Hi, next project: a six-axis arc welding robot arm for small fabrication shops. They weld frames and brackets in crowded jigs, and cables that hang off an arm keep catching on the clamps there. So I want nothing loose between the wire feeder and the torch. The arm carries its own feeder and a 200 mm wire spool, and it welds with gas at up to 350 A. We expect to build about 1,000 a year.

It has to reach 1,450 mm, from the waist axis to the centre of the wrist, and carry 10 kg. Allow for that load's centre of mass sitting 100 mm in front of the tool face and 50 mm off its axis. The three big axes should do at least 150°/s and the three wrist axes 200°/s. The waist needs 300° of travel in all, and the torch must turn a full 360° in one go. Repeatability should be within ±0.1 mm. Keep the whole arm under 200 kg, because that's what the customers' cranes lift. There's spatter, grinding dust and the odd hose-down, so IP56.

It stands on our existing pedestal: four M16 bolts on a 260 mm square centred on the waist axis, plus two 10 mm dowels, 160 mm behind that axis and 256 mm apart. Tools go on to an ISO 9409-1-63-4-M6 face. Our cabinet supplies 200 V servo power and 24 V, and has the safety stop. If power fails, the arm must stay where it is, and it must still know its position after a year switched off.

# The design

## What 10 kg at full stretch asks

The load's centre lies √(180² + 50²) = 187 mm from the wrist centre, with the tool face 80 mm out. I estimate the links at 15 kg for the lower arm, 17 for the elbow with drives and feeder, 10 for the forearm and 3.5 for the wrist.

- Shoulder, arm level: 9.81 × (10 × 1.52 + 3.5 × 1.33 + 10 × 1.08 + 17 × 0.66 + 15 × 0.29) ≈ 450 N·m.
- Elbow: 9.81 × (10 × 0.94 + 3.5 × 0.75 + 10 × 0.5 + 17 × 0.08) ≈ 180 N·m.
- Forearm roll and wrist bend: about 20 N·m each. Torch turn: 98 N × 0.05 m = 5 N·m.
- Waist: no weight to hold, but about 63 kg·m² to start. Full speed in 0.3 s takes 63 × 9.8 ≈ 620 N·m.

## Layout, starting from the torch cable

The shoulder axis stands 120 forward of the waist and 360 up. The lower arm is 580 long, and the forearm's axis lies 170 above the elbow with the wrist 730 along it. Reach is 120 + 580 + √(170² + 730²) = 1,450 mm.

| Choice | Taken | Also weighed | Why that loses |
|---|---|---|---|
| Torch cable | through the roll axis, between two forearm beams and through the wrist | along the outside | it wraps round the wrist as the torch turns, and catches clamps |
| Wrist motors | in the forearm, with belts | behind the elbow, with nested shafts | long shafts and their bearings round the cable, to save only 1.2 kg × 9.81 × 0.53 m = 6 N·m at the elbow |
| Shoulder balance | none | spring balancer | the drive holds 600 N·m against 450, so the spring isn't needed |
| Lower arm | one hollow arm on the right, bowed outward | a pair of arms | 40 kg hung 0.1 m off the reducer tilts it by only 40 N·m; a second arm would take the motor's side |
| Links beyond the shoulder | aluminium | iron | 2.6 times the weight; each kilogram in the forearm costs the shoulder 11 N·m |

## Six drives against their loads

| Axis | Holds, N·m | Rated / peak, N·m | Speed | Drive |
|---|---|---|---|---|
| J1 waist | 0 (620 to start) | 490 / 1,225 | 169°/s | 1.8 kW, spur pair, hollow cycloidal, 121:1 |
| J2 shoulder | 450 | 600 / 1,500 | 169°/s | 1.8 kW, cycloidal, 121:1 |
| J3 elbow | 180 | 220 / 612 | 169°/s | 750 W, cycloidal, 108:1 |
| J4 roll | 20 | 43 / 96 | 280°/s | 200 W, belt, strain wave, 100:1 |
| J5 bend | 20 | 26 / 57 | 240°/s | 100 W, belt, strain wave, 121:1 |
| J6 turn | 5 | 10 / 21 | 520°/s | 100 W, belt, bevels, spur pair, 39:1 |

The reducer limits J1 and J2. The motor limits J3: 2.4 × 107.7 × 0.87 = 225 N·m. Belt teeth limit J6. Starting in 0.3 s brings J2 to about 940 N·m and J3 to 315, both below peak.

Nine M10 screws hold the arm to the J2 reducer, six at radius 54 and three at 35. At 45 kN each and friction of 0.15 they hold 6.75 × (6 × 54 + 3 × 35) = 2,900 N·m, against a peak of 1,500.

The forearm hangs on its own 100 × 116 crossed-roller bearing, rated for a static 740 N·m. It sees about 115 N·m at rest, which spares the strain-wave gear's own bearing. One shim, ground to measure, keeps this bearing and the gear's own from pushing on each other; a second sets the clamp on the inner ring.

Every axis motor has a spring-applied brake. On J1 to J3, stop pins meet their lugs 2° past the range. At J1 the drive's peak puts 1,225 / 0.124 = 9.9 kN on the pin, which folds at 300 MPa × 20³/6 / 22 mm = 18 kN. A full-speed crash therefore costs a pin.

## Getting cables through turning joints

Robot cable takes 360° of twist a metre, so J1's 167° each way needs 464 mm free and J4's 190° needs 528. The loops allow more than that.

- **Waist:** seven cables and hoses fill 37% of a 45 mm acetal liner that turns with the turret.
- **Lower arm:** power, signals and gas run in a 28 mm conduit, anchored by a tee between its two loops. The 70 mm² welding cable is clipped outside.
- **Roll axis:** the two wrist-motor cables coil round the 20 mm torch cable. The coil is 46 across at mid-travel, in a 50 bore. Unwound by 190° it would open to about 54, so the elbow must take back some 30 mm of each cable; room for that is to be worked out, and that end of travel tested.
- **Wrist:** a 37 bore carries the torch cable alone.

A C cell keeps the encoders counting: 8.5 Ah / 0.6 mA = 14,000 h. It changes from outside, with the cabinet on to feed the encoders meanwhile, and with its safety stop pressed so that the arm can't move.

## How 1,000 a year gets made

Sand casting suits closed, hollow housings at this volume. Welded boxes would need jigs and stress relief, and still the same machining.

| Pieces | Material | Process | What it asks of the shape |
|---|---|---|---|
| Base; turret | grey iron; ductile iron | sand cast, milled | 1 to 1.5° draft, 3 mm stock on machined faces |
| Lower arm, elbow housing, forearm tube, fork, wrist housing | A356, T6 | sand cast round one core, the wrist housing solid; milled | openings that support the core |
| Elbow cap, side covers | A356 | sand cast, milled | screw bosses in the walls |
| Centre gear, pinions, spindle | 42CrMo4 | turned, hobbed, induction hardened | room for the hob to run out |
| J1 sleeve, J4 hub, trunnion, tool flange | C45 | turned, drilled | steps that turn from bar |
| Cable liner and sleeves | acetal | turned | collars that neighbours trap |
| Driven pulleys, nose ring, bearing cap, torch ring | 6061-T6 | turned, most drilled, the pulleys hobbed | plain steps |
| Torch holder and clamp | 6061-T6 | milled | square blocks, 8 mm inside corners |
| Plates, brackets, channel guard, shims | S235 | laser cut, some bent, shims ground | flat outlines, simple bends |
| Elbow cover, name plate | 5052-H32 | laser cut | flat |
| Gaskets | NBR | die cut | 1.2 thick, squeezed to 1.0 |
| Battery board | FR4 | etched, placed | 70 × 40 |

Servos, reducers, bearings, seals, belts, bevel gears, connectors, feeder, reel and torch are bought.

## Building it and getting back in

The J1 gearing goes into the turret, which is lowered on to the base and bolted from below. The shoulder reducer, its motor and the lower arm follow. The elbow is built on the bench, bolted to the arm, and takes the forearm tube and fork. The wrist goes between the fork's cheeks, then belts, guard and covers. Cables, feeder, reel and torch come last, and each joint is zeroed with a gauge key in paired 5 mm notches.

The J2 and J3 input gears have toothed ends 24 across, which pass through a 30 mm seal, so each gear comes out with its motor. The arm must be propped first, because the brake leaves too. The terminal plate draws out by 70 mm with its cable grip. Three eye bolts lift the robot with its arm upright.

## Check against the brief

| Target | Verdict |
|---|---|
| 1,450 mm reach | met: 1,449.5, which rounds to it |
| 10 kg at the given offset | met on rated holding torque, with estimated link masses; the J1 bearing's tilting load is to be confirmed with its maker |
| 150 and 200°/s | met if the chosen servos allow up to 4,850 rpm under load: 169 at the slowest big axis, 240 at the slowest wrist axis |
| 300° waist, 360° torch | met: 334° and 420° |
| ±0.1 mm | not shown: J6 may lose 0.11 mm, and J1's spur pair 0.2 / 78 / 32.54 × 1,450 = 0.11 mm. All joints' play is to be added up, closer gears chosen if it's too much, and the arm tested |
| Under 200 kg | met by estimate: 175 kg with a nearly empty spool, about 180 with a full one |
| IP56 | missed by the open wire reel, and otherwise to be tested; meant for the closed rooms only, as the J1 well and the lower arm are open and drain. The outside motors and feeder must be ordered to IP56 too, and the reel needs a cover, which isn't in the model yet |
| Nothing loose from feeder to torch | torch cable: met with the wrist bent by 90°, where its bow stays between the forearm's beams, to be worked out with the wrist straight, where it has 30 mm to spare, and to be tested there and at both ends of J5; missed by the short leads of the J3 and J4 motors, which loop outside beside the elbow, and by the feeder's lead and two hoses, which cross the gap behind it. A hood fixed to the elbow housing, which I haven't drawn yet, must enclose all of these before release; its clearance as the elbow folds, and the motors' heat under it, are to be worked out |
| 350 A | met by the 70 mm² cable in free air, where it bears 355 A without a pause, but not shown in the closed base and liner, which eat up those 5 A: its duty there is to be worked out, or a thicker cable fitted, and then tested; the air-cooled torch is rated at just 350 A, and its duty at that current is to be confirmed with its maker |
| Pedestal, tool face, supply | met: 18 mm holes on a 260 mm square, 10 mm dowel holes 160 behind and 256 apart; four M6 on 63 mm; 200 and 24 V. Your cabinet's currents are to be confirmed: 6.5 A at 24 V, and 25 A peak each for J1 and J2 |
| Holds its place; a year switched off | position memory met: 14,000 h against 8,760; six brakes hold the arm if their makers confirm the torque, at the motor 450 / 121 = 3.7 N·m for J2 and 180 / 108 = 1.7 for J3. That only holds an arm at rest. Staying put when power fails on the move: missed, and a falling arm can injure. Before release, the J2 and J3 brakes must be sized to stop it on its way down at full speed too, for torque and for the heat of each stop; that may ask for longer motors. The model still has the short ones, with brakes not yet sized for this |

Weak spots that stay open:

- J6's gears may leave up to 9 arcmin of play, by estimate. At the wire tip, 42 mm off the axis, that is 0.11 mm of lost motion. Pinions are picked from five grades to hold it there.
- The conduit bends to a radius of 65 at both ends of J3, against its limit of 60. The torch cable comes to 66 against 60 with the wrist fully bent. It also takes the turns of J4 and J6 together, up to 400° in about 850 mm. That is 470° a metre against robot cable's 360°, so it needs a cable made for that, or a limit on both turns together; its life is to be tested.
- At full speed all six motors pass the speed that their rated power and torque imply: J1 and J2 run at 3,400 rpm against 2,900, J4 and J5 at up to 4,850 against 3,000. J5 needs 20 / (121 × 0.68) = 0.24 N·m there and 100 W gives 0.20, so its short-time torque must be confirmed, or a larger motor fitted.
- The motors' bodies are shorter than most makers offer, which narrows the choice; if none is found, longer ones need room.
- Conduit and welding cable still loop outside at the shoulder and elbow, and the wire hose arcs freely from the reel to the feeder. They can catch on clamps, so guides must be drawn unless you agree to the loops, which is still to be asked.

design.py (build123d, millimetres) builds the pieces and their assembly, and ends with product, the parts list, where each made piece names the folder of its shop programs. Its other words: bodies: what moves as one, the first standing still; joins: how the copies of a body hold; joints: a tree, each at 0 in the pose drawn; couples: gears, screws, belts and cables; cables: drawn only; order: each copy with the way it comes from, and how far; show: about six seconds of the product at work; stands: false if it is held, hung or bolted down; mounted: what a wall, door or bench holds; yearly: how many are made in a year; spec: the ratings, loads, sizes and flows of such a product; drives: what moves each axis; tools: tool points with their payload. Part 1 of 5:

FILE: design.py
"""Six-axis hollow-wrist arc welding robot: 1,450 mm reach, 10 kg payload."""

import math
from bisect import bisect
from functools import cache
from itertools import accumulate
from typing import NamedTuple

from build123d import *


# ---------------------------------------------------------------- axes
SHOULDER_X, SHOULDER_Z = 120, 360
ARM_LENGTH = 580
ELBOW_RISE = 170
FOREARM_LENGTH = 730
FLANGE_DROP = 80
J2_POSE, J3_POSE, J5_POSE = -11.5, -7.5, 90  # forward and downward count positive
J1_SWING, J4_SWING, J6_SWING = 167, 190, 210
J2_LIMITS, J3_LIMITS, J5_LIMITS = (-90, 155), (-150, 80), (-105, 130)

# Each link is drawn about its own joint: x forward, y to the robot's left, z up.
FLOOR = Location()
ARM = Pos(SHOULDER_X, 0, SHOULDER_Z) * Rot(0, J2_POSE, 0)
ELBOW = ARM * Pos(0, 0, ARM_LENGTH) * Rot(0, J3_POSE, 0)
FOREARM = ELBOW * Pos(0, 0, ELBOW_RISE)
WRIST = FOREARM * Pos(FOREARM_LENGTH, 0, 0)

# ---------------------------------------------------------------- shop sizes
DRAFT = 1.5
STOCK = 3  # machining stock on cast faces
LEAD = 0.5  # lead-in chamfer
EDGE_BREAK = 0.3  # of the cut edges of castings that are too large to be tumbled
PLAY = 0.04  # comes off a shaft or pilot that slides in
GRIP = 0.02  # interference of a bearing ring or a small dowel that is pressed in
PIN_ROOM = 0.2  # beyond each end of a diamond pin, and short of the drill's point: its blind holes trap it
PIN_GRIP = 0.03  # of a stop pin, whose own m6 adds to it
SEAL_GRIP, CORED_GRIP = 0.2, 2  # of rubber in a machined bore, and in a cored one
CLAMPING_GAP, NIP = 0.3, 0.03  # stay open under what clamps a bearing ring: as machined, and where a shim is ground to measure
CONE_ANGLE, CONE_DROP = 30, 3.7  # of a shaft end that meets a lip seal from its open side; the drop is on the diameter, to DIN 3760
CORNER = 8  # inside corner of milled pads
MARK = 5  # width of the zero marks: a gauge key drops into both notches of a joint when that stands at its zero, J5 at 90
PITCH = {3: 0.5, 4: 0.7, 5: 0.8, 6: 1.0, 8: 1.25, 10: 1.5, 12: 1.5, 16: 1.5, 20: 1.5, 25: 1.5, 30: 1.5, 32: 1.5}  # fine from M12: glands and plugs
CLEARANCE = {3: 3.4, 4: 4.5, 5: 5.5, 6: 6.6, 8: 9, 10: 11}
COUNTERBORE = {3: 6, 4: 8, 5: 10, 6: 11}
CAP_HEAD = {3: (5.5, 2.5), 4: (7, 3), 5: (8.5, 4), 6: (10, 5), 8: (13, 6), 10: (16, 8)}  # ISO 4762: head, key
BUTTON_HEAD = {3: (5.7, 1.65, 2), 4: (7.6, 2.2, 2.5), 5: (9.5, 2.75, 3)}  # ISO 7380: head, height, key
THIN, LIGHT, SHEET, PLATE, THICK = 1.21, 1.52, 3.04, 4.76, 6.35  # stock gauges
GASKET, SQUEEZED = 1.2, 1.0
AXES = {"X": (Vector(1, 0, 0), Vector(0, 1, 0), Vector(0, 0, 1)), "Y": (Vector(0, 1, 0), Vector(1, 0, 0), Vector(0, 0, 1)), "Z": (Vector(0, 0, 1), Vector(1, 0, 0), Vector(0, 1, 0))}
CENTRE = (0, 0)
SIDE_PLANE = Plane((0, 0, 0), (1, 0, 0), (0, -1, 0))  # rows along x, parted across y


# ---------------------------------------------------------------- places
def polar(radius, angle, about=CENTRE):
    return (about[0] + radius * math.cos(math.radians(angle)), about[1] + radius * math.sin(math.radians(angle)))


def circle_of(count, diameter, start=0, about=CENTRE):
    return [polar(diameter / 2, start + 360 * k / count, about) for k in range(count)]


def grid(us, vs, about=CENTRE):
    return [(about[0] + u, about[1] + v) for u in us for v in vs]


def moved(spots, about):
    return [(about[0] + u, about[1] + v) for u, v in spots]


def point(axis, spot, level):
    """A spot is (y, z) across X, (x, z) across Y and (x, y) across Z; the level lies along the axis."""
    along, u, v = AXES[axis]
    return along * level + u * spot[0] + v * spot[1]


def facing(axis, spot, level, way=1):
    """The plane at that spot and level whose normal is the axis, or its opposite."""
    return Plane(point(axis, spot, level), AXES[axis][1], AXES[axis][0] * way)


def seated(link, axis, spots, level, way=1):
    return [link * facing(axis, spot, level, way).location for spot in spots]


def radial(link, axis, spots, level, way=1, about=CENTRE):
    """Seated round an axis."""
    return [link * Plane(point(axis, about, level) + (out := point(axis, spot, 0)), out, AXES[axis][0] * way).location for spot in spots]


# ---------------------------------------------------------------- outlines and bodies
def tangents(rounds, inset=0):
    """An outline is a list of rounds (u, v, radius), anticlockwise, joined by tangents; a negative radius is hollow.
    Gives the start, middle, end and radius of each arc."""
    normals = []
    for (u0, v0, r0), (u1, v1, r1) in zip(rounds, [*rounds[1:], rounds[0]]):
        normals.append(math.degrees(math.atan2(v1 - v0, u1 - u0) - math.acos((r0 - r1) / math.hypot(u1 - u0, v1 - v0))))
    arcs = []
    for k, (u, v, r) in enumerate(rounds):
        first, last = normals[k - 1], normals[k]
        sweep = (last - first) % 360 if r > 0 else -((first - last) % 360)
        arcs.append((*(polar(r - inset, first + sweep * share, (u, v)) for share in (0, 0.5, 1)), r - inset))
    return arcs


def outline(rounds, inset=0, axis="Z", level=0):
    if len(rounds) == 1:
        return Wire.make_circle(rounds[0][2] - inset, facing(axis, rounds[0], level))
    arcs, edges = tangents(rounds, inset), []
    for arc, following in zip(arcs, [*arcs[1:], arcs[0]]):
        edges.append(Edge.make_three_point_arc(*(point(axis, p, level) for p in arc[:3])))
        edges.append(Edge.make_line(point(axis, arc[2], level), point(axis, following[0], level)))
    return Wire(edges)


def oblong(u0, u1, v0, v1, radius):
    return [(u0 + radius, v0 + radius, radius), (u1 - radius, v0 + radius, radius), (u1 - radius, v1 - radius, radius), (u0 + radius, v1 - radius, radius)]


def prism(axis, rounds, start, end, inset=0):
    return Solid.extrude(Face(outline(rounds, inset, axis, start)), AXES[axis][0] * (end - start))


def rim_of(solid, axis, level):
    along = AXES[axis][0]
    return [e for e in solid.edges() if all(abs(e.position_at(t).dot(along) - level) < 1e-3 for t in (0, 0.4, 1))]


def drafted(axis, rounds, start, end, edge=0, inset=0, draft=DRAFT):
    """The outline drawn from start to end, narrowing by the draft, with its far edge rounded."""
    narrower = inset + abs(end - start) * math.tan(math.radians(draft))
    solid = Solid.make_loft([outline(rounds, inset, axis, start), outline(rounds, narrower, axis, end)], ruled=True)
    return solid.fillet(edge, rim_of(solid, axis, end)) if edge else solid


def parted(axis, rounds, low, high, edges=(0, 0), parting=0):
    """The outline with draft to both sides of the parting."""
    return drafted(axis, rounds, parting, low, edges[0]).fuse(drafted(axis, rounds, parting, high, edges[1]))


def rod(axis, spot, d, start, end):
    return Solid.make_cylinder(d / 2, abs(end - start), facing(axis, spot, min(start, end)))


def revolved(axis, spot, profile):
    """A body of revolution through (radius, level) points; a third number rounds that corner."""
    corners = [point(axis, (spot[0], spot[1] + p[0]), p[1]) for p in profile]
    face = Face(Wire.make_polygon(corners))
    for corner, p in zip(corners, profile):
        if len(p) > 2:
            face = face.fillet_2d(p[2], [min(face.vertices(), key=lambda v: (Vector(v) - corner).length)])
    return Solid.revolve(face, 360, Axis(point(axis, spot, 0), AXES[axis][0]))


def with_end_draft(solid, axis, start, end, pull="Y", parting=0, draft=DRAFT):
    """Trims a body that lies across the mould's pull, so that its ends lean in from those levels on the parting."""
    size = solid.bounding_box().diagonal
    spans = [(start, end), (-2000, 2000)]
    rounds = oblong(*(v for span in (spans if AXES[axis][0] == AXES[pull][1] else spans[::-1]) for v in span), 5)
    wedge = drafted(pull, rounds, parting, parting - size / 2, draft=draft).fuse(drafted(pull, rounds, parting, parting + size / 2, draft=draft))
    return (solid & wedge).solid()


def barrel(axis, spot, d, start, end, pull="Y", parting=0):
    """A cylinder on the parting, whose ends have draft and reach those levels at their edges."""
    tip = d / 2 * math.tan(math.radians(DRAFT))
    return with_end_draft(rod(axis, spot, d, start - 2 * tip, end + 2 * tip), axis, start - tip, end + tip, pull, parting)


def slab(x0, x1, y0, y1, z0, z1):
    return Solid.make_box(x1 - x0, y1 - y0, z1 - z0, Plane((x0, y0, z0)))


def section(x, y0, y1, z0, z1, n):
    """A rounded section across X, widest at z = 0 and leaning in from there by the draft. n: 2 an ellipse, 6 nearly square."""
    y, half, edges = (y0 + y1) / 2, (y1 - y0) / 2, []
    for high in (z1, z0):
        lean = math.tan(math.radians(DRAFT)) * abs(high)
        turns = [k * math.pi / 400 for k in range(401)]
        rise = [abs(math.sin(t)) ** (2 / n) if 0 < k < 400 else 0 for k, t in enumerate(turns)]
        fine = [Vector(x, y + (half - lean * r) * math.copysign(abs(math.cos(t)) ** (2 / n), math.cos(t)), high * r) for t, r in zip(turns, rise)]
        run = [0, *accumulate((b - a).length for a, b in zip(fine, fine[1:]))]
        spots = [(bisect(run, s := run[-1] * k / 16) - 1, s) for k in range(1, 16)]
        points = [fine[0], *(fine[i] + (fine[i + 1] - fine[i]) * ((s - run[i]) / (run[i + 1] - run[i])) for i, s in spots), fine[-1]]
        ways = [Vector(0, -lean, way * high).normalized() * (run[-1] / 16) for way in (1, -1)]
        edges.append(Edge.make_spline(points, ways, parameters=list(range(17)), scale=False))
    return Wire(edges)


def evenly(rows, count):
    """Rows at even steps, on curves that pass through the given ones and never overshoot them."""
    steps = [b[0] - a[0] for a, b in zip(rows, rows[1:])]
    rates = [[(v - u) / h for u, v in zip(a, b)] for a, b, h in zip(rows, rows[1:], steps)]
    slopes = [rates[0], *([2 * p * q / (p + q) if p * q > 0 else 0 for p, q in zip(a, b)] for a, b in zip(rates, rates[1:])), rates[-1]]
    out = []
    for i in range(count):
        s, k = i * sum(steps) / (count - 1), 0
        while k < len(steps) - 1 and s > steps[k]:
            s, k = s - steps[k], k + 1
        t, h = s / steps[k], steps[k]
        out.append([(1 + 2 * t) * (1 - t) ** 2 * a + t * (1 - t) ** 2 * h * p + t * t * (3 - 2 * t) * b + t * t * (t - 1) * h * q for a, b, p, q in zip(rows[k], rows[k + 1], slopes[k], slopes[k + 1])])
    return out


def flowing(rows, plane, count=10):
    return Solid.make_loft([plane * section(*row) for row in evenly(rows, count)])


def blended(first, second, radius):
    """Two bodies joined with a fillet where they meet."""
    both = first.fuse(second)
    return both.fillet(radius, new_edges(first, second, combined=both))


# ---------------------------------------------------------------- machined features
class Cut(NamedTuple):
    """A feature cut along an axis at each spot, from the level top to the level bottom.
    kind: pocket and bore (a fit) are round; pad and face are (width, height); spigot clears a ring (inner, outer) and leaves its core standing;
    undercut is a round room behind a wall; recess is one hollow round all its spots, a slot if they are two;
    hole, dowel and tap are drilled. cored: the hole that is there already."""
    kind: str
    name: str
    axis: str
    spots: list
    size: object
    top: float
    bottom: float
    blind: bool = False
    cored: float = 0

    @property
    def way(self):
        return 1 if self.top > self.bottom else -1

    @property
    def drill(self):
        return round(self.size - PITCH[self.size] + 0.001, 1) if self.kind == "tap" else self.size

    @property
    def run_out(self):
        """How far the drill goes on below a blind thread."""
        return 2 * PITCH[self.size] + 0.5 if self.kind == "tap" and self.blind else 0

    @property
    def rounds(self):
        return [(*spot, self.size / 2) for spot in self.spots]


def cutter(cut, spot):
    """The room that a feature takes out at one spot."""
    kind, size, top, bottom, way = cut.kind, cut.size, cut.top, cut.bottom, cut.way
    if kind in ("pad", "face"):
        return prism(cut.axis, oblong(spot[0] - size[0] / 2, spot[0] + size[0] / 2, spot[1] - size[1] / 2, spot[1] + size[1] / 2, CORNER), top, bottom)
    if kind == "spigot":
        return revolved(cut.axis, spot, [(size[0] / 2 - LEAD, top), (size[1] / 2, top), (size[1] / 2, bottom), (size[0] / 2, bottom), (size[0] / 2, top - way * LEAD)])
    if kind == "bore":
        return revolved(cut.axis, spot, [(0, top), (size / 2 + LEAD, top), (size / 2, top - way * LEAD), (size / 2, bottom), (0, bottom)])
    if cut.blind:
        end = bottom - way * cut.run_out
        below = [(cut.drill / 2, bottom), (cut.drill / 2, end)] if cut.run_out else []
        return revolved(cut.axis, spot, [(0, top), (size / 2, top), (size / 2, bottom), *below, (0, end - way * cut.drill / 2 * math.tan(math.radians(20)))])
    return rod(cut.axis, spot, size, top, bottom)


def cutters(cut):
    return [prism(cut.axis, cut.rounds, cut.top, cut.bottom)] if cut.kind == "recess" else [cutter(cut, spot) for spot in cut.spots]


def zero_mark(joint, axis, inner, outer, angle, top, bottom, about=CENTRE):
    """A notch that points at the joint's axis, from the radius inner out to the radius outer."""
    return Cut("recess", f"{joint} zero mark", axis, [polar(radius, angle, about) for radius in (inner + MARK / 2, outer)], MARK, top, bottom)


def machine(cuts):
    """Takes the features out of the part that is being built: faces and seats first, then the holes."""
    drilled = ("hole", "tap", "dowel")
    for group in ([c for c in cuts if c.kind not in drilled], [c for c in cuts if c.kind in drilled]):
        if group:
            add([room for cut in group for room in cutters(cut)], mode=Mode.SUBTRACT)


def threads(cuts, place=FLOOR):
    return [{"male": False, "d": c.size, "pitch": PITCH[c.size], **{key: list((place * Pos(point(c.axis, s, level))).position) for key, level in (("from", c.top), ("to", c.bottom))}}
            for c in cuts if c.kind == "tap" for s in c.spots]


class Turned(NamedTuple):
    """Steps (diameter, end level) outside and inside, rising along z from the level start; mouth is the radius with which the bore flares at the top,
    and cone the diameter down to which the outside tapers there."""
    start: float
    outside: list
    inside: list = []
    mouth: float = 0
    cone: float = 0


def contour(steps, start, way, lead=0.3):
    """The (radius, level) points of one side of a turned piece, with its corners broken. way: 1 outside, -1 inside."""
    points, low = [], start
    for k, (d, high) in enumerate(steps):
        before = k == 0 or way * (d - steps[k - 1][0]) > 2 * lead
        after = k == len(steps) - 1 or way * (d - steps[k + 1][0]) > 2 * lead
        points += [(d / 2 - way * lead, low), (d / 2, low + lead)] if before else [(d / 2, low)]
        points += [(d / 2, high - lead), (d / 2 - way * lead, high)] if after else [(d / 2, high)]
        low = high
    return points


def outer_contour(piece):
    points = contour(piece.outside, piece.start, 1)
    if piece.cone:
        d, top = piece.outside[-1]
        points[-2:] = [(d / 2, top - (d - piece.cone) / 2 / math.tan(math.radians(CONE_ANGLE))), (piece.cone / 2, top)]
    return points


def half_section(piece):
    inside = contour(piece.inside, piece.start, -1) if piece.inside else [(0, piece.start), (0, piece.outside[-1][1])]
    if piece.mouth:
        inside[-2:] = [(inside[-2][0], inside[-1][1])]
    face = Face(Wire.make_polygon([(r, 0, z) for r, z in outer_contour(piece) + inside[::-1]]))
    return face.fillet_2d(piece.mouth, [face.vertices().group_by(Axis.Z)[-1].sort_by(Axis.X)[0]]) if piece.mouth else face


class Teeth(NamedTuple):
    module: float
    count: int
    start: float
    end: float
    shift: float = 0
    backlash: float = 0.06

    @property
    def pitch(self):
        return self.module * self.count

    @property
    def tip(self):
        return round(self.module * (self.count + 2 + 2 * self.shift), 2)


def toothed(teeth, beyond=0.5):
    """The face inside an involute outline of 20 degrees, with a tooth on +x; the tips run on beyond the blank."""
    m, count, angle = teeth.module, teeth.count, math.radians(20)
    base, root, tip = teeth.pitch / 2 * math.cos(angle), teeth.pitch / 2 + m * (teeth.shift - 1.25), teeth.tip / 2 + beyond * m / 2
    thick = m * (math.pi / 2 + 2 * teeth.shift * math.tan(angle)) - teeth.backlash

    def half(radius):
        press = math.acos(min(base / radius, 1))
        return math.degrees(thick / teeth.pitch + math.tan(angle) - angle - math.tan(press) + press)

    foot = max(base, root + 0.3 * m)
    flank = [foot, foot + 0.4 * (tip - foot), tip]
    toe = min(half(foot) + math.degrees(0.2 * m / root), 0.95 * 180 / count)
    edges = []
    for k in range(count):
        at = 360 * k / count
        rising, falling = [polar(r, at - half(r)) for r in flank], [polar(r, at + half(r)) for r in flank[::-1]]
        edges += [Edge.make_line(polar(root, at - toe), rising[0]), Edge.make_three_point_arc(*rising), Edge.make_line(rising[-1], falling[0]),
                  Edge.make_three_point_arc(*falling), Edge.make_line(falling[-1], polar(root, at + toe)),
                  Edge.make_line(polar(root, at + toe), polar(root, at + 360 / count - toe))]
    return Face(Wire(edges))


def hob(teeth):
    """Cuts the tooth gaps out of the part that is being built."""
    gaps = Face(Wire.make_circle(teeth.tip / 2 + teeth.module), [toothed(teeth).outer_wire()])
    extrude(Pos(0, 0, teeth.start) * gaps, teeth.end - teeth.start, dir=(0, 0, 1), mode=Mode.SUBTRACT)


class Dowel(NamedTuple):
    """A pin that clocks a joint: one half is pressed into one piece, and the other slides into the next.
    A diamond head of that length bears on two lands across the line to the joint's pilot or round pin: their distance is then free to scatter."""
    d: int
    length: int
    spots: list
    head: float = 0

    def hole(self, name, axis, level, way, pressed=False, about=CENTRE):
        return Cut("dowel", name, axis, moved(self.spots, about), self.d - GRIP * pressed, level, level + way * (self.length / 2 + (PIN_ROOM if self.head else 1)), True)


# ---------------------------------------------------------------- the bought drives
# The servos have standard flanges, pilots and shafts; their bodies are shorter than most makers'
class Servo(NamedTuple):
    flange: float
    pilot: float
    pilot_length: float
    bolt_circle: float
    bolt: int
    ear: float  # thickness of the flange under a screw
    shaft: float
    shaft_length: float
    body: float
    length: float

    def bolts(self, about=CENTRE):
        return circle_of(4, self.bolt_circle, 45, about)


BIG_SERVO = Servo(110, 95, 5, 130, 8, 12, 19, 35, 112, 140)
ELBOW_SERVO = Servo(80, 70, 3, 90, 6, 8, 19, 35, 94, 120)
ROLL_SERVO = Servo(60, 50, 3, 70, 5, 6, 14, 30, 76, 98)
WRIST_SERVO = Servo(40, 30, 2.5, 46, 4, 5, 8, 25, 78, 99)

# J1: hollow cycloidal reducer of the 50C size; levels above the floor. Its first stage is drawn as one input flange
J1_FOOT, J1_FLANGE, J1_SEAT, J1_TOP = 71, 96, 118, 140
J1_CARRIER_D, J1_PILOT_D, J1_FLANGE_D, J1_BORE = 150, 176, 222, 57
J1_CARRIER_BOLTS, J1_CASE_BOLTS, J1_GEAR_BOLTS = circle_of(9, 122), circle_of(8, 197), circle_of(6, 82)
J1_GEAR, J1_PINION = Teeth(2, 78, J1_TOP, 157, backlash=0.1), Teeth(2, 21, 141, 158, backlash=0.1)
J1_MOTOR_ANGLE, J1_MOTOR_FACE = 112.5, 186
J1_MOTOR = polar((J1_GEAR.pitch + J1_PINION.pitch) / 2, J1_MOTOR_ANGLE)
J1_DOWEL = Dowel(10, 24, [polar(61, 20)], 12)
J1_GREASE_WAY, GREASE_WAY_D = polar(61, 100), 6  # down through the carrier
J1_SLEEVE_D, J1_SLEEVE_BORE, J1_SLEEVE_TOP, J1_SLEEVE_BOLTS = 55, 49, 178.7, circle_of(3, 68, 60)
LINER_BORE, LINER_HEAD, LINER_TOP, LINER_FLARE = 45, 64, 185, 6
GEAR_PILOT, GEAR_HEADS, GEAR_ROOF, GEAR_END, SEAL_LEVEL = 66, 151, 160, 169.5, 171


class Cycloid(NamedTuple):
    """A solid cycloidal reducer on a y axis; the levels are the link's y."""
    flange_d: float
    pilot_d: float
    nose_d: float
    output_d: float
    motor_face: float
    floor: float
    seat: float
    heads: float  # where the case screws bear
    flange: float
    nose: float
    output: float
    bolt: int
    bolt_circle: float
    output_bolts: list
    dowel: Dowel
    grease: tuple  # the way through the output
    servo: Servo

    def case_bolts(self, about=CENTRE):
        return circle_of(16, self.bolt_circle, 11.25, about)

    def drain(self, about=CENTRE):
        """Where old grease leaves, under the motor."""
        return polar(self.pilot_d / 2 - 10, 270, about)

    @property
    def gear_end(self):
        """Of the input gear, where its draw bolt bears."""
        return self.output + 8.1


J2_GROUPS = (90, 210, 330)
J2_REDUCER = Cycloid(183, 150, 150, 140, -7, -30, -58, -71.5, -80, -81, -97, 8, 168,
                     [polar(r, group + a) for group in J2_GROUPS for r, a in ((54, -11.5), (54, 11.5), (35, 0))], Dowel(10, 24, [polar(52, 30)], 12), (0, -52), BIG_SERVO)
J3_REDUCER = Cycloid(133, 113, 112, 94, 0, -16, -40, -58, -58, -73, -82, 5, 123,
                     [polar(34, side + a) for side in (0, 180) for a in (-40, 0, 40)], Dowel(10, 24, [(0, -32)], 12), (0, 32), ELBOW_SERVO)
INPUT_D, INPUT_SEAL = 30, (30, 47, 7)
INPUT_TEETH_D, INPUT_TEETH_LENGTH = 24, 12  # the toothed end of an input gear passes through the seal

# J4: large-bore strain-wave gear; levels along the forearm. Its sizes are those of its kind, not of one maker's unit
J4_HUB, J4_SEAT, J4_CASE_HEADS, J4_CASE_END, J4_FACE = 140, 156, 201, 206, 218
# Its case has the diameter and the screw circle of a size 32 circular spline, and goes in past the shoulder of the nose bearing
J4_CASE_D, J4_OUTPUT_D, J4_HUB_D, J4_BORE = 110, 90, 72, 56
J4_CASE_BOLTS, J4_OUTPUT_BOLTS, J4_HUB_BOLTS = circle_of(8, 100, 22.5), circle_of(8, 66, 22.5), circle_of(6, 64)
J4_SLEEVE_D, J4_SLEEVE_BORE, J4_COLLAR, COLLAR = 55, 50, 58.6, 2  # each plastic sleeve is shut in by a collar
# The forearm's weight goes past the gear, through a hub in a crossed roller bearing that bears a static moment of 740 N m
NOSE_BEARING, NOSE_BEARING_BACK, HUB_SHOULDER_D, HUB_FACE = (100, 116, 8), 212, 105, 224
# Two shims are ground to measure. The first, under the hub, brings the hub's shoulder level with the housing's, so that neither bearing pushes on the other.
# The second, under the tube, is thinner than its gap by the nip, so that the tube's skirt clamps the inner ring before the tube seats.
J4_SHIM = 1
HUB_FLOOR, TUBE_FLOOR = J4_FACE + J4_SHIM, HUB_FACE + J4_SHIM + NIP
J4_DOWEL, HUB_MIDDLE = Dowel(4, 20, [(33, 0)], 7.5), (HUB_FLOOR + HUB_FACE) / 2  # its hole in the gear is deeper, as the shims vary

# J5: flat strain-wave gear of size 20; levels across the wrist
J5_SEAT, J5_CASE_HEADS, J5_CASE_END, J5_HUB, J5_FACE = -31, -48, -54, -58.5, -59.5
J5_CASE_D, J5_OUTPUT_D, J5_HUB_D = 70, 54, 24
J5_CASE_BOLTS, J5_OUTPUT_BOLTS, J5_HUB_BOLTS, J5_DOWELS = circle_of(8, 63, 22.5), circle_of(6, 42), circle_of(3, 15), circle_of(2, 42, 90)
J5_PIN, J5_PIN_LENGTH, J5_PIN_HEAD = 4, 12, 5  # the first of the output's two pins is round, and the second has a diamond head
J5_CASE_DOWEL = Dowel(3, 10, [(31.5, 0)], 5)

# J6: bevel pair and spur stage; levels down the wrist
# The bevels are a lapped set, and shims set their depth. The spur pair has 0.08 of backlash on its nominal centres, which takes up 0.11 of runout and position.
# Pinions are hobbed in five grades of tooth thickness, 0.02 apart; the fitter picks the one that leaves 0.02 to 0.04 at the tightest tooth, and the pair is lapped.
BEVEL_TEETH, BEVEL_THINNING, J6_THINNING, SHIM = (15, 30), 0.01, 0.04, 0.5  # module 1
J6_GEAR, J6_PINION = Teeth(1, 68, -50, -41, -0.3, J6_THINNING), Teeth(1, 14, -51, -41, 0.3, J6_THINNING)
J6_SHAFT = (0, (J6_GEAR.pitch + J6_PINION.pitch) / 2)
J6_BORE, J6_COLLAR, J6_SLEEVE_BORE, J6_SLEEVE_FLARE = 44, 46.5, 37, 3
SMALL_BEARING, CHEEK_BEARING, GEAR_BEARING, SPINDLE_BEARING = (8, 22, 7), (45, 58, 7), (65, 85, 10), (60, 76, 8)
SLEEVE_SEAL, NECK_SEAL, FLANGE_SEAL = (J1_SLEEVE_D, 68, 8), (50, 58, 4), (65, 72, 4)
PINION_SEAL = (12, 18, 3)  # runs on the spacer between the bevel pinion's bearings
LINER_COLLAR = SEAL_LEVEL + SLEEVE_SEAL[2]

# T2.5 belts, 10 wide, 395, 540 and 680 long: teeth of the motor's pulley and of the driven one
BELT_PITCH, BELT_WIDTH, BELT_BACK = 2.5, 10, 0.8
J4_BELT, J5_BELT, J6_BELT = (50, 100), (40, 48), (20, 80)


def pulley_d(count):
    """Outside diameter of a T2.5 pulley."""
    return round(count * BELT_PITCH / math.pi - 0.53, 1)


def pulley_teeth(count, start, end):
    """Hobbed as involute gaps of the belt's pitch"""
    return Teeth(0.8, count, start, end, (pulley_d(count) / 0.8 - count - 2) / 2, 0)


class Stop(NamedTuple):
    """An unhardened pin, pressed into its casting, whose free end wears a polyurethane sleeve. A lug meets it 2 degrees past the axis's range.
    It bears the drive's peak torque; in a crash at full speed it bends before the casting breaks, and is then replaced."""
    d: int
    length: int
    sunk: int
    sleeve: int
    radius: int  # from the joint's axis

    def seat(self, name, axis, spots, level, way):
        return Cut("dowel", name, axis, spots, self.d - PIN_GRIP, level, level + way * (self.sunk + 1), True)

    def beyond(self, lug_half):
        """Degrees from the middle of the lug to the pin while the axis stands at the end of its range."""
        return round(2 + math.degrees(math.asin((lug_half + self.sleeve / 2) / self.radius)), 1)


WAIST_STOP, SHOULDER_STOP, ELBOW_STOP = Stop(20, 65, 32, 24, 124), Stop(20, 50, 32, 30, 120), Stop(16, 55, 34, 28, 86)
J1_LUG_HALF, J2_LUG_HALF, J3_LUG_HALF = 12, 22, 15
FIXING_HOLE, PLUG_DEPTH = 6.8, 8  # the holes by which a casting is held on the mill are plugged with M8 afterwards


# ================================================================ base
FOOT = oblong(-180, 156, -148, 148, 18)
FOOT_TOP, BASE_PARTING = 18, 14
DRUM_D, DRUM_TOP, WELL_D, WELL_FLOOR, DECK = 296, 116, 278, 66, 48
CELLAR_D, FLOOR_PLATE_D, FLOOR_RECESS = 200, 236, 8
BOX_BACK, BOX_FRONT, BOX_HALF, BOX_TOP, NECK_HALF = -230, -182, 112, 124, 94
BOX_HALF_ROOM, FOOT_RELIEF = 86, 2.5
BOX_ROOM = oblong(-BOX_HALF_ROOM, BOX_HALF_ROOM, 24, 102, 10)
ANCHORS, BASE_DOWELS = grid((-130, 130), (-130, 130)), [(-160, -128), (-160, 128)]
TERMINAL_SCREWS = grid((-100, 100), (30, 69, 108))
FLOOR_SCREWS = circle_of(6, 220, 30)
BASE_FIXING = circle_of(6, 164, 30)
BOX_WALL, EARTH, EARTH_SEAT = -152, (-66, 80), -151
# The clamp of the cables stands on two posts of the terminal plate, is wired with it on the bench, and comes out with it
GRIP_LEVEL, GRIP_THICKNESS, GRIP_POST, POST_STUD = 40, 12, 65, 6
GRIP_POSTS = grid((-24, 24), (GRIP_LEVEL - 8,))
BOARD_CENTRE, BOARD_SIZE, BOARD_THICKNESS, BOARD_HOLES, SPACER = (40, 79), (70, 40), 1.6, grid((-31, 31), (-16, 16)), 8
BOARD_SPOTS = moved(BOARD_HOLES, BOARD_CENTRE)
# The stop lug stands on a buttress that reaches from the reducer's boss to the wall. Its top lies 22 under the turret, so the pin folds at 18 kN
J1_STOP, J1_LUG, J1_LUG_TOP, LUG_FILLET = (0, WAIST_STOP.radius), oblong(-J1_LUG_HALF, J1_LUG_HALF, -160, -112, 4), J1_SEAT - 22, 6
BUTTRESS, BUTTRESS_TOP = oblong(-40, 40, -160, -95, 12), 82
J1_DRAIN, DRAIN_PLUG, DRAIN_PLUG_SEAT = (J1_GREASE_WAY[0], 57), (12, 10), 145  # old grease leaves under the reducer, by the drum's left side
BASE_CUTS = [
    Cut("face", "foot", "Z", [(-12, 0)], (360, 320), -STOCK - 1, 0),
    *(Cut("face", "relief between the four feet", "Z", [CENTRE], size, 0, FOOT_RELIEF) for size in ((400, 150), (150, 330))),
    Cut("recess", "notch for a floor pin", "Z", [(155, 0), (162, 0)], 8, FOOT_RELIEF, FOOT_TOP + 0.5),
    Cut("pocket", "recess for the floor plate", "Z", [CENTRE], FLOOR_PLATE_D + 2, 0, FLOOR_RECESS, cored=CELLAR_D - 4),
    Cut("pocket", "seat of the carrier screws", "Z", [CENTRE], 142, DECK - STOCK - 1, DECK, cored=40),
    Cut("hole", "carrier screws", "Z", J1_CARRIER_BOLTS, CLEARANCE[10], DECK, J1_FOOT + 8),
    Cut("tap", "sleeve screws", "Z", J1_SLEEVE_BOLTS, 4, DECK, DECK + 9, True),
    Cut("tap", "floor plate screws", "Z", FLOOR_SCREWS, 5, FLOOR_RECESS, FLOOR_RECESS + 8, True),
    Cut("hole", "anchors M16", "Z", ANCHORS, 18, 0, FOOT_TOP + 1),
    Cut("dowel", "foot dowels", "Z", BASE_DOWELS, 10, 0, FOOT_TOP + 1),
    Cut("pocket", "top of the reducer boss", "Z", [CENTRE], 180, J1_FOOT + 4 + STOCK + 1, J1_FOOT + 4, cored=50),
    Cut("bore", "seat of the J1 carrier", "Z", [CENTRE], J1_CARRIER_D, J1_FOOT + 4, J1_FOOT, cored=50),
    Cut("bore", "bore for the cable sleeve", "Z", [CENTRE], J1_SLEEVE_D, J1_FOOT, DECK - STOCK - 1, cored=40),
    J1_DOWEL.hole("carrier dowel", "Z", J1_FOOT, -1, True),
    Cut("hole", "grease way", "Z", [J1_GREASE_WAY], GREASE_WAY_D, J1_FOOT, J1_DRAIN[1]),
    zero_mark("J1", "Z", WELL_D / 2 - 5, DRUM_D / 2, 0, DRUM_TOP, DRUM_TOP - 5),
    Cut("hole", "fixing holes", "Z", BASE_FIXING, FIXING_HOLE, J1_FOOT + 4, DECK - STOCK - 1),
    Cut("tap", "plugs of the fixing holes", "Z", BASE_FIXING, 8, J1_FOOT + 4, J1_FOOT + 2 - PLUG_DEPTH, True),
    Cut("face", "terminal face", "X", [(0, 69)], (250, 130), BOX_BACK - STOCK - 1, BOX_BACK),
    Cut("tap", "terminal plate screws", "X", TERMINAL_SCREWS, 5, BOX_BACK, BOX_BACK + 12, True),
    Cut("pocket", "bare seat of the earth lug", "X", [EARTH], 22, BOX_WALL - 2, EARTH_SEAT),
    Cut("tap", "earth screw", "X", [EARTH], 6, EARTH_SEAT, EARTH_SEAT + 8, True),
    Cut("tap", "board spacers", "X", BOARD_SPOTS, 3, BOX_WALL, BOX_WALL + 6, True),
]
BASE_DRAINS = [
    Cut("hole", "drain of the well", "Y", [(0, WELL_FLOOR + 3)], 6, DRUM_D / 2, WELL_D / 2 - 10),
    Cut("hole", "grease outlet", "Y", [J1_DRAIN], DRAIN_PLUG[0] - PITCH[DRAIN_PLUG[0]], DRUM_D / 2, J1_GREASE_WAY[1] - GREASE_WAY_D / 2, True),
    Cut("tap", "plug of the grease outlet", "Y", [J1_DRAIN], DRAIN_PLUG[0], DRUM_D / 2, DRAIN_PLUG_SEAT - DRAIN_PLUG[1] - 3),
]


@cache
def base_skin():
    with BuildPart() as skin:
        add(parted("Z", FOOT, -STOCK, FOOT_TOP, (0, 2), BASE_PARTING))
        add(drafted("Z", [(0, 0, DRUM_D / 2 - 0.5)], BASE_PARTING + 1, DRUM_TOP, 2, draft=1))
        add(drafted("Z", oblong(BOX_BACK + 20, -90, -NECK_HALF, NECK_HALF, 10), BASE_PARTING, DRUM_TOP - 3, 6))
        add(drafted("Z", oblong(BOX_BACK - STOCK - 0.8, BOX_FRONT, -BOX_HALF, BOX_HALF, 8), BASE_PARTING, BOX_TOP, 3, draft=1))
    return skin.part


@cache
def base_well():
    """The room round the J1 reducer, with the reducer's boss and the stop lug standing in it"""
    well = drafted("Z", [(0, 0, WELL_D / 2)], DRUM_TOP + 1, WELL_FLOOR, 5)
    well = well.cut(drafted("Z", [(0, 0, 88)], WELL_FLOOR - 1, J1_FOOT + 4 + STOCK), drafted("Z", BUTTRESS, WELL_FLOOR - 1, BUTTRESS_TOP, 4))
    lug = drafted("Z", J1_LUG, BUTTRESS_TOP - 1, J1_LUG_TOP, 1, draft=1)
    room = well.cut(lug)
    return room.fillet(LUG_FILLET, new_edges(well, lug, combined=room))


@cache
def base_room():
    """The cellar under the deck, the cable tunnel and the terminal box"""
    with BuildPart() as room:
        add(drafted("Z", [(0, 0, CELLAR_D / 2)], -STOCK - 1, DECK - STOCK, 6))
        add(rod("Z", CENTRE, 48, DECK - 10, J1_FOOT + 10))
        add(prism("X", oblong(-62, 62, 16, 54, 10), -175, -76))
        add(prism("X", BOX_ROOM, BOX_BACK - STOCK - 1, BOX_WALL))
    return room.part


def make_base():
    with BuildPart() as base:
        add(base_skin())
        add([base_well(), base_room()], mode=Mode.SUBTRACT)
        machine(BASE_CUTS + BASE_DRAINS)
    return base.part


# ================================================================ turret
SHOULDER = (SHOULDER_X, SHOULDER_Z)
RIM_R, HUB_R, UPRIGHT_FACE = 175, 100, -72
DISC = [(0, J1_SEAT - 8), (RIM_R, J1_SEAT - 8), (RIM_R, 141, 12), (142, 146, 22), (118, 182, 20), (0, 188)]
# z, rear x, front x, right y, left y, fullness
UPRIGHT = [(135, -48, 160, -104, 44, 4), (190, -36, 176, -84, 33, 4.5), (236, -20, 193, -73, 31, 5), (290, 8, 213, -71, 29, 5.5), (325, 20, 211, -69, 14, 5.5), (368, 28, 208, -67, 4, 5)]
UPRIGHT_ROOM = [(183, -22, 160, -68, 18, 4), (226, -8, 174, -58, 16, 4), (262, 12, 150, -54, 12, 3)]
UPRIGHT_PLANE = Plane((0, 0, 0), (0, 0, 1), (0, 1, 0))
LID_SEAT, CABLE_FACE = 218, -172
SHELF = [(-136, -78, 22), (-12, -78, 22), (-8, 12, 22), (-151, 12, 22), (-152, -4, 22)]
DECK_PAD = [(-144, 0, 10), (6, 0, 16), (3, 130, 16), (-80, 130, 16), (-141, 102, 10)]  # under the J1 motor and the reel bracket
CABLE_BOX = [(-108, 148, 18), (40, 148, 18), (12, 176, 38), (-102, 194, 20)]
LID = [(-134, -76, 20), (-62, -76, 20), (-62, 10, 20), (-150, 10, 20)]
LID_SCREWS = [polar(13, a, r) for r, a in zip(LID, (225, 315, 45, 135))]
CABLE_PLATE_SCREWS = [(-115, 141), (-35, 138), (47, 141), (34, 196), (-35, 206), (-110, 202)]
REEL_SCREWS = [(-127, 62), (-127, 98)]
EYE_BOLT, SPARE_PORT, SPARE_PORT_SEAT = (-22, -116), (-148, 168), 52
LEFT_EYE = (40, 146)
J2_STOP_ANGLES = (90 - J2_LIMITS[1] - SHOULDER_STOP.beyond(J2_LUG_HALF), 90 - J2_LIMITS[0] + SHOULDER_STOP.beyond(J2_LUG_HALF))
J2_STOPS, STOP_BOSS = [polar(SHOULDER_STOP.radius, a, SHOULDER) for a in J2_STOP_ANGLES], 20
ROOM_FLOOR, ROOM_ROOF = 183, 208
J1_GREASE, J1_GREASE_SEAT = [(42, 62)], J1_MOTOR_FACE - 5  # the inlet, beside the motor; the outlet is in the base
TURRET_FIXING = [(-128, -62), (-144, 2), (66, 144)]


def drive_seats(unit, about, face):
    """The seats of a cycloidal reducer and of its motor on the two sides of one wall; the motor's screws end blind, short of the grease."""
    return [
        Cut("bore", "reducer pilot", "Y", [about], unit.pilot_d, unit.seat, unit.floor, cored=face),
        Cut("bore", "seat of the input seal", "Y", [about], INPUT_SEAL[1], unit.floor, unit.floor + INPUT_SEAL[2]),
        Cut("pocket", "way for the input gear", "Y", [about], INPUT_D + 6, unit.floor + INPUT_SEAL[2], unit.motor_face),
        Cut("tap", "reducer case screws", "Y", unit.case_bolts(about), unit.bolt, unit.seat, unit.seat + 2.25 * unit.bolt + 2, True),
        Cut("bore", "motor pilot", "Y", [about], unit.servo.pilot, unit.motor_face, unit.motor_face - unit.servo.pilot_length - 1),
        Cut("tap", "motor screws", "Y", unit.servo.bolts(about), unit.servo.bolt, unit.motor_face, unit.floor + unit.servo.bolt, True),
        Cut("tap", "grease outlet", "Y", [unit.drain(about)], 8, unit.motor_face, unit.floor),
    ]


TURRET_CUTS = [
    Cut("face", "underside", "Z", [CENTRE], (380, 380), J1_SEAT - STOCK - 3, J1_SEAT),
    Cut("bore", "pilot of the J1 case", "Z", [CENTRE], J1_PILOT_D, J1_SEAT, J1_TOP, cored=164),
    Cut("pocket", "roof of the gear room", "Z", [CENTRE], 102, GEAR_ROOF - 4, GEAR_ROOF, cored=44),
    Cut("bore", "seat of the centre gear's bearing", "Z", [CENTRE], GEAR_BEARING[1], GEAR_ROOF, SEAL_LEVEL, cored=44),  # H7, and 1 deeper than the ring, which floats
    Cut("bore", "seat of the sleeve's seal", "Z", [CENTRE], SLEEVE_SEAL[1], SEAL_LEVEL, LINER_COLLAR + COLLAR, cored=44),
    Cut("pocket", "seat of the liner's head", "Z", [CENTRE], LINER_HEAD, LINER_COLLAR + COLLAR, LINER_TOP + 1, cored=44),
    Cut("tap", "J1 case screws", "Z", J1_CASE_BOLTS, 10, J1_SEAT, J1_SEAT + 15, True),
    Cut("hole", "fixing holes", "Z", TURRET_FIXING, FIXING_HOLE, J1_SEAT, 148),
    Cut("tap", "plugs of the fixing holes", "Z", TURRET_FIXING, 8, J1_SEAT, J1_SEAT + PLUG_DEPTH + 2, True),
    WAIST_STOP.seat("J1 stop pin", "Z", [J1_STOP], J1_SEAT, 1),
    zero_mark("J1", "Z", WELL_D / 2 - 5, RIM_R + 2, 0, J1_SEAT, J1_SEAT + 5),
    Cut("face", "deck of the J1 motor and the reel bracket", "Z", [(20, 98)], (400, 126), J1_MOTOR_FACE + 6, J1_MOTOR_FACE),
    Cut("bore", "pilot of the J1 motor", "Z", [J1_MOTOR], BIG_SERVO.pilot, J1_MOTOR_FACE, J1_MOTOR_FACE - 6),
    Cut("pocket", "room for the J1 pinion", "Z", [J1_MOTOR], 52, J1_MOTOR_FACE - 6, J1_TOP - 1),
    Cut("tap", "J1 motor screws", "Z", BIG_SERVO.bolts(J1_MOTOR), 8, J1_MOTOR_FACE, J1_MOTOR_FACE - 10, True),  # they end above the bearing's seat
    Cut("tap", "reel bracket screws", "Z", REEL_SCREWS, 8, J1_MOTOR_FACE, J1_MOTOR_FACE - 16, True),
    Cut("pocket", "seat of the J1 grease plug", "Z", J1_GREASE, 18, J1_MOTOR_FACE + 2, J1_GREASE_SEAT),
    Cut("tap", "J1 grease plug", "Z", J1_GREASE, 8, J1_GREASE_SEAT, GEAR_ROOF),
    Cut("pad", "lid seat", "Z", [(-110, -33)], (140, 140), LID_SEAT + STOCK + 3, LID_SEAT),
    Cut("tap", "lid screws", "Z", LID_SCREWS, 5, LID_SEAT, LID_SEAT - 8, True),
    Cut("pocket", "seat of the eye bolt", "Z", [EYE_BOLT], 28, LID_SEAT + 8, LID_SEAT),
    Cut("tap", "eye bolt", "Z", [EYE_BOLT], 10, LID_SEAT, 200),
    Cut("tap", "left eye bolt", "Z", [LEFT_EYE], 10, J1_MOTOR_FACE, J1_MOTOR_FACE - 20, True),
    Cut("face", "face of the cable plate", "Y", [(-34, 172)], (210, 110), CABLE_FACE - STOCK - 3, CABLE_FACE),
    Cut("tap", "cable plate screws", "Y", CABLE_PLATE_SCREWS, 5, CABLE_FACE, CABLE_FACE + 10, True),
    Cut("pocket", "recess for the J2 flange", "Y", [SHOULDER], J2_REDUCER.flange_d + 1, UPRIGHT_FACE - STOCK - 1, J2_REDUCER.seat, cored=136),
    Cut("pocket", "seats of the J2 stops", "Y", J2_STOPS, 2 * STOP_BOSS + 2, UPRIGHT_FACE - 5, UPRIGHT_FACE),
    SHOULDER_STOP.seat("J2 stop pins", "Y", J2_STOPS, UPRIGHT_FACE, 1),
    zero_mark("J2", "Y", J2_REDUCER.flange_d / 2 - 2, HUB_R + 3, 0, UPRIGHT_FACE - 1, UPRIGHT_FACE + 7, SHOULDER),
    Cut("pocket", "face of the J2 motor", "Y", [SHOULDER], 152, 32, J2_REDUCER.motor_face),
    *drive_seats(J2_REDUCER, SHOULDER, 0),
    Cut("pocket", "seat of the spare port", "X", [SPARE_PORT], 34, 64, SPARE_PORT_SEAT),
    Cut("tap", "spare port", "X", [SPARE_PORT], 20, SPARE_PORT_SEAT, 30),
]


@cache
def turret_skin():
    with BuildPart() as skin:
        add(blended(with_end_draft(revolved("Z", CENTRE, DISC), "Z", J1_SEAT - 2 * STOCK + 0.4, 300, draft=1), flowing(UPRIGHT, UPRIGHT_PLANE), 12))
        add(parted("Y", [(*SHOULDER, HUB_R + 1)], UPRIGHT_FACE, 2, (5, 0), parting=0))
        add([parted("Y", [(*spot, STOP_BOSS), (*polar(106, a, SHOULDER), STOP_BOSS + 3)], UPRIGHT_FACE - STOCK, 1, (2, 0)) for spot, a in zip(J2_STOPS, J2_STOP_ANGLES)])
        for plan, top in ((SHELF, LID_SEAT + 2), ([(*EYE_BOLT, 13), (EYE_BOLT[0], -70, 15)], LID_SEAT + 2), (DECK_PAD, J1_MOTOR_FACE + 3),
                          ([(*LEFT_EYE, 13), (LEFT_EYE[0], 10, 17)], J1_MOTOR_FACE + 3)):
            add(prism("Z", plan, 100, 240) & parted("Y", oblong(-200, 70, 128, top + STOCK, 6), -150, 165))
        add(drafted("Y", CABLE_BOX, -60, CABLE_FACE - STOCK, draft=1, inset=-2))
        add(drafted("Y", [(*SHOULDER, J2_REDUCER.pilot_d / 2 - STOCK)], UPRIGHT_FACE - 1, J2_REDUCER.floor - STOCK, 6), mode=Mode.SUBTRACT)
        add(drafted("Y", [(*SHOULDER, 73)], 40, 1, 0), mode=Mode.SUBTRACT)
    return skin.part


@cache
def turret_room():
    """The cable room under the lid and in the upright, and the box behind the cable plate"""
    with BuildPart() as room:
        add(prism("Z", LID, 142, LID_SEAT + STOCK + 3, inset=14))
        add(prism("Y", CABLE_BOX, CABLE_FACE - STOCK - 1, -70, inset=14))
        add([prism("Z", [(-146, 0, 8), (-100, 0, 8), (-100, 56, 8), (-110, 92, 8), (-134, 92, 8)], 138, 163), prism("Y", [(108, 146, 10), (142, 146, 10), (150, 190, 10), (108, 190, 10)], -66, 16)])
        add(rod("Z", CENTRE, 232, 130, ROOM_FLOOR), mode=Mode.SUBTRACT)
        add(prism("Z", [(2, -6, 27), (-74, -6, 22), (-70, -96, 26), (-26, -84, 14)], ROOM_FLOOR, ROOM_ROOF))
        add(flowing(UPRIGHT_ROOM, UPRIGHT_PLANE, 5))
        add([drafted("Y", [(*J2_STOPS[0], STOP_BOSS)], UPRIGHT_FACE, UPRIGHT_FACE + SHOULDER_STOP.sunk + 10, 4), rod("Z", LID_SCREWS[1], 12, ROOM_ROOF - 4, LID_SEAT)], mode=Mode.SUBTRACT)
    return room.part


@cache
def turret_gear_room():
    """The cored room of the centre gear, open to the cable room above"""
    return revolved("Z", CENTRE, [(0, 110), (84, 110), (84, 160.5, 4), (50, 160.5), (46, 157), (24, 157), (24, 190), (0, 190)])


def make_turret():
    with BuildPart() as turret:
        add(turret_skin())
        add([turret_room(), turret_gear_room()], mode=Mode.SUBTRACT)
        machine(TURRET_CUTS)
    return turret.part


# ================================================================ lower arm
ARM_TOP = (0, ARM_LENGTH)
ARM_SIDE = [(0, 0, 90), (446, 270, -400), (0, ARM_LENGTH, 68), (-446, 270, -400)]

# z, outer y, inner y: the arm bows outward so that the forearm can fold past it
ARM_BOW = [(-100, -128, -82), (-30, -133, -82), (40, -152, -82), (100, -180, -94), (170, -207, -119), (240, -220, -141), (310, -220, -146),
           (380, -206, -135), (450, -178, -104), (515, -148, -79), (580, -127, -76), (660, -106, -76)]
ARM_WALL, LOWER_FLOOR, UPPER_FLOOR = 8, -128, -104
SHOULDER_SEAT, ELBOW_SEAT, LARGE_WASHER = LOWER_FLOOR + 12, UPPER_FLOOR + 8, (20, 10.5, 2)
ARM_EARTH = (24, 96)  # behind the conduit
# A tee anchors the conduit between its two loops and lets the earth wire out. It is screwed to a rib behind the lower scoop
TEE, TEE_ENDS, TEE_SEAT, TEE_FOOT, TEE_SCREWS = (7, -167), (150, 198), -150, 4, grid((-16,), (130, 150))
LOWER_SCOOP = [(0, 0, 74), (0, 140, 30)]
UPPER_SCOOP = [(0, 468, 26), (0, ARM_LENGTH, 54)]
J2_LUG, J3_LUG = oblong(-J2_LUG_HALF, J2_LUG_HALF, 104, 132, 5), oblong(-J3_LUG_HALF, J3_LUG_HALF, ARM_LENGTH - 98, ARM_LENGTH - 72, 4)
ARM_CLAMPS = [((-14, 196), -219), ((-14, 388), -208)]  # spot, level of its seat
J3_BOLTS = moved(J3_REDUCER.output_bolts, ARM_TOP)
ARM_GREASE = [J2_REDUCER.grease, *moved([J3_REDUCER.grease], ARM_TOP)]
ARM_CUTS = [
    Cut("pocket", "face round the J2 pilot", "Y", [CENTRE], 190, -80, -85.5),
    Cut("bore", "pilot of the J2 output", "Y", [CENTRE], J2_REDUCER.output_d, -85.5, J2_REDUCER.output),
    Cut("pocket", "face round the J3 pilot", "Y", [ARM_TOP], 140, -74, -78),
    Cut("bore", "pilot of the J3 output", "Y", [ARM_TOP], J3_REDUCER.output_d, -78, J3_REDUCER.output),
    J2_REDUCER.dowel.hole("J2 dowel", "Y", J2_REDUCER.output, -1, True),
    J3_REDUCER.dowel.hole("J3 dowel", "Y", J3_REDUCER.output, -1, True, ARM_TOP),
    zero_mark("J2", "Y", 76, 93, 0, -85.5, -92),
    zero_mark("J3", "Y", 54, 71, 180, -78, -85, ARM_TOP),
    *(Cut("recess", "recess of three shoulder screws", "Y", J2_REDUCER.output_bolts[k:k + 3], LARGE_WASHER[0] + 2, LOWER_FLOOR - 2, SHOULDER_SEAT) for k in (0, 3, 6)),
    Cut("hole", "shoulder screws", "Y", J2_REDUCER.output_bolts, CLEARANCE[10], SHOULDER_SEAT, J2_REDUCER.output),
    Cut("pocket", "recesses of the elbow screws", "Y", J3_BOLTS, LARGE_WASHER[0] + 1, UPPER_FLOOR - 2, ELBOW_SEAT),
    Cut("hole", "elbow screws", "Y", J3_BOLTS, CLEARANCE[10], ELBOW_SEAT, J3_REDUCER.output),
    Cut("pocket", "bare seat of the earth lug", "Y", [ARM_EARTH], 22, LOWER_FLOOR - 2, LOWER_FLOOR + 2),
    Cut("tap", "earth screw", "Y", [ARM_EARTH], 6, LOWER_FLOOR + 2, LOWER_FLOOR + 10, True),
    Cut("recess", "seat of the conduit's tee", "Y", TEE_SCREWS, 20, TEE_SEAT - STOCK, TEE_SEAT),
    Cut("tap", "tee screws", "Y", TEE_SCREWS, 5, TEE_SEAT, TEE_SEAT + 11, True),
    Cut("tap", "J2 grease plug", "Y", ARM_GREASE[:1], 8, LOWER_FLOOR, J2_REDUCER.output),
    Cut("tap", "J3 grease plug", "Y", ARM_GREASE[1:], 8, UPPER_FLOOR, J3_REDUCER.output),
    *(Cut("pad", "seat of a cable clamp", "Y", [(x + 6, z)], (44, 28), level - 3, level) for (x, z), level in ARM_CLAMPS),
    *(Cut("tap", "cable clamp screw", "Y", [spot], 6, level, level + 24) for spot, level in ARM_CLAMPS),
]


def arm_body(wall, outer_edge, inner_edge):
    """The side outline cut from a bowed blank that has draft to both sides, with its edges rounded."""
    rows = evenly(ARM_BOW, 20)

    def bow(x, less):
        outer, inner = [Vector(x, y0 + less, z) for z, y0, _ in rows], [Vector(x, y1 - less, z) for z, _, y1 in rows]
        steps = list(range(len(rows)))
        return Wire([Edge.make_spline(outer, parameters=steps), Edge.make_line(outer[-1], inner[-1]), Edge.make_spline(inner[::-1], parameters=steps), Edge.make_line(inner[0], outer[0])])

    blank = Solid.make_loft([bow(0, 1.1 * wall), bow(100, 1.1 * wall + 100 * math.tan(math.radians(DRAFT)))], ruled=True)
    body = (blank.fuse(blank.mirror(Plane.YZ)) & prism("Y", ARM_SIDE, -240, -60, wall)).solid()
    for radius, pick in ((outer_edge, slice(0, 2)), (inner_edge, slice(-2, None))):
        sides = body.faces().filter_by(lambda f: f.geom_type == GeomType.BSPLINE and f.area > 30000).sort_by(Axis.Y)[pick]
        body = body.fillet(radius, [e for side in sides for e in side.edges() if abs(e.position_at(0.5).X) > 0.01])
    return body


@cache
def arm_skin():
    with BuildPart() as skin:
        add(arm_body(0, 12, 7))
        for lug, face in ((J2_LUG, -76), (J3_LUG, -47)):
            low, high = lug[0][1] - lug[0][2], lug[2][1] + lug[2][2]
            add(parted("X", oblong(-122 if low < 200 else -100, face, low, high, 5), -lug[1][0] - lug[1][2], lug[1][0] + lug[1][2], (3, 3)))
        add([parted("X", oblong(level - 2, level + 12, z - 9, z + 9, 2), x - 9, x + 20, (2, 2)) for (x, z), level in ARM_CLAMPS])
    return skin.part


@cache
def arm_room():
    """The hollow of the arm and the two scoops by which the harness enters and leaves it."""
    ramp = [(-260, -100), (LOWER_FLOOR, -100), (LOWER_FLOOR, 108), (-182, 180), (-160, 425), (UPPER_FLOOR, 500), (UPPER_FLOOR, 660), (-260, 660)]
    floor = Solid.extrude(Face(Wire.make_polygon([(-100, y, z) for y, z in ramp])), (200, 0, 0))
    with BuildPart() as room:
        add(arm_body(ARM_WALL, 8, 5) & slab(-100, 100, -260, -60, 112, 494))
        add([prism("Y", scoop, -250, -90) & floor for scoop in (LOWER_SCOOP, UPPER_SCOOP)])
        add(drafted("Y", [(*spot, 8) for spot in TEE_SCREWS], -105, TEE_SEAT - 2), mode=Mode.SUBTRACT)
    return room.part


def make_lower_arm():
    with BuildPart() as arm:
        add(arm_skin())
        add(arm_room(), mode=Mode.SUBTRACT)
        machine(ARM_CUTS)
    return arm.part


# ================================================================ elbow
ROLL = (0, ELBOW_RISE)  # the J4 axis, seen along x
ELBOW_NECK = [(0, 0, 76), (166, 136, 36), (100, 150, 28), (44, 114, -24), (-13, 83, 19)]
NECK_RIGHT, NECK_LEFT = -38, 22
BARREL_D, ELBOW_BACK, ELBOW_NOSE, NOSE_RING_FACE = 134, 68, 215, 226
NOSE_SCREWS = circle_of(8, 125, 22.5)
J4_CORE_D = J4_CASE_D - 2 * STOCK
CAP_CENTRE, CAP_R, CAP_SEAT, CAP_FACE, CAP_PARTING = (134, 166), 57, -74, -120, -96
CAP_SCREWS = [polar(48, a, CAP_CENTRE) for a in (-18, 18, 140, 285)]
ELBOW_EARTH = (150, 166)  # under the cap
TOP_EYE, TOP_EYE_SEAT = (110, 75), 222  # with the arm upright it stands over the robot's centre of mass
J4_MOTOR, J4_PLATE_SEAT = (102, ELBOW_RISE), 141
LOBE_SIDE = 142
J4_SLOTS = ((-20, 20), (-37, 37))
J4_PLATE_SCREWS = grid(*J4_SLOTS, J4_MOTOR)
REAR_COVER = [(*ROLL, 65), (LOBE_SIDE - 16, ELBOW_RISE - 31, 16), (LOBE_SIDE - 16, ELBOW_RISE + 31, 16)]
BELT_CASE = [(*ROLL, 46), (J4_MOTOR[0] + 4, ELBOW_RISE, 27)]
REAR_SCREWS = [*(polar(60, a, ROLL) for a in (90, 150, 210, 270)), *grid((66,), (-47, 47), ROLL), *grid((130,), (-35, 35), ROLL)]
J3_STOPS = [polar(ELBOW_STOP.radius, limit + way * ELBOW_STOP.beyond(J3_LUG_HALF) - 90) for limit, way in zip(J3_LIMITS[::-1], (1, -1))]
FEEDER_SCREWS, FEEDER_SEAT = [(-20, 84), (10, 76)], NECK_LEFT - 1
OUTLET, OUTLET_D = (104, 66), 58
OUTLET_SCREWS = circle_of(3, 46, 45, OUTLET)
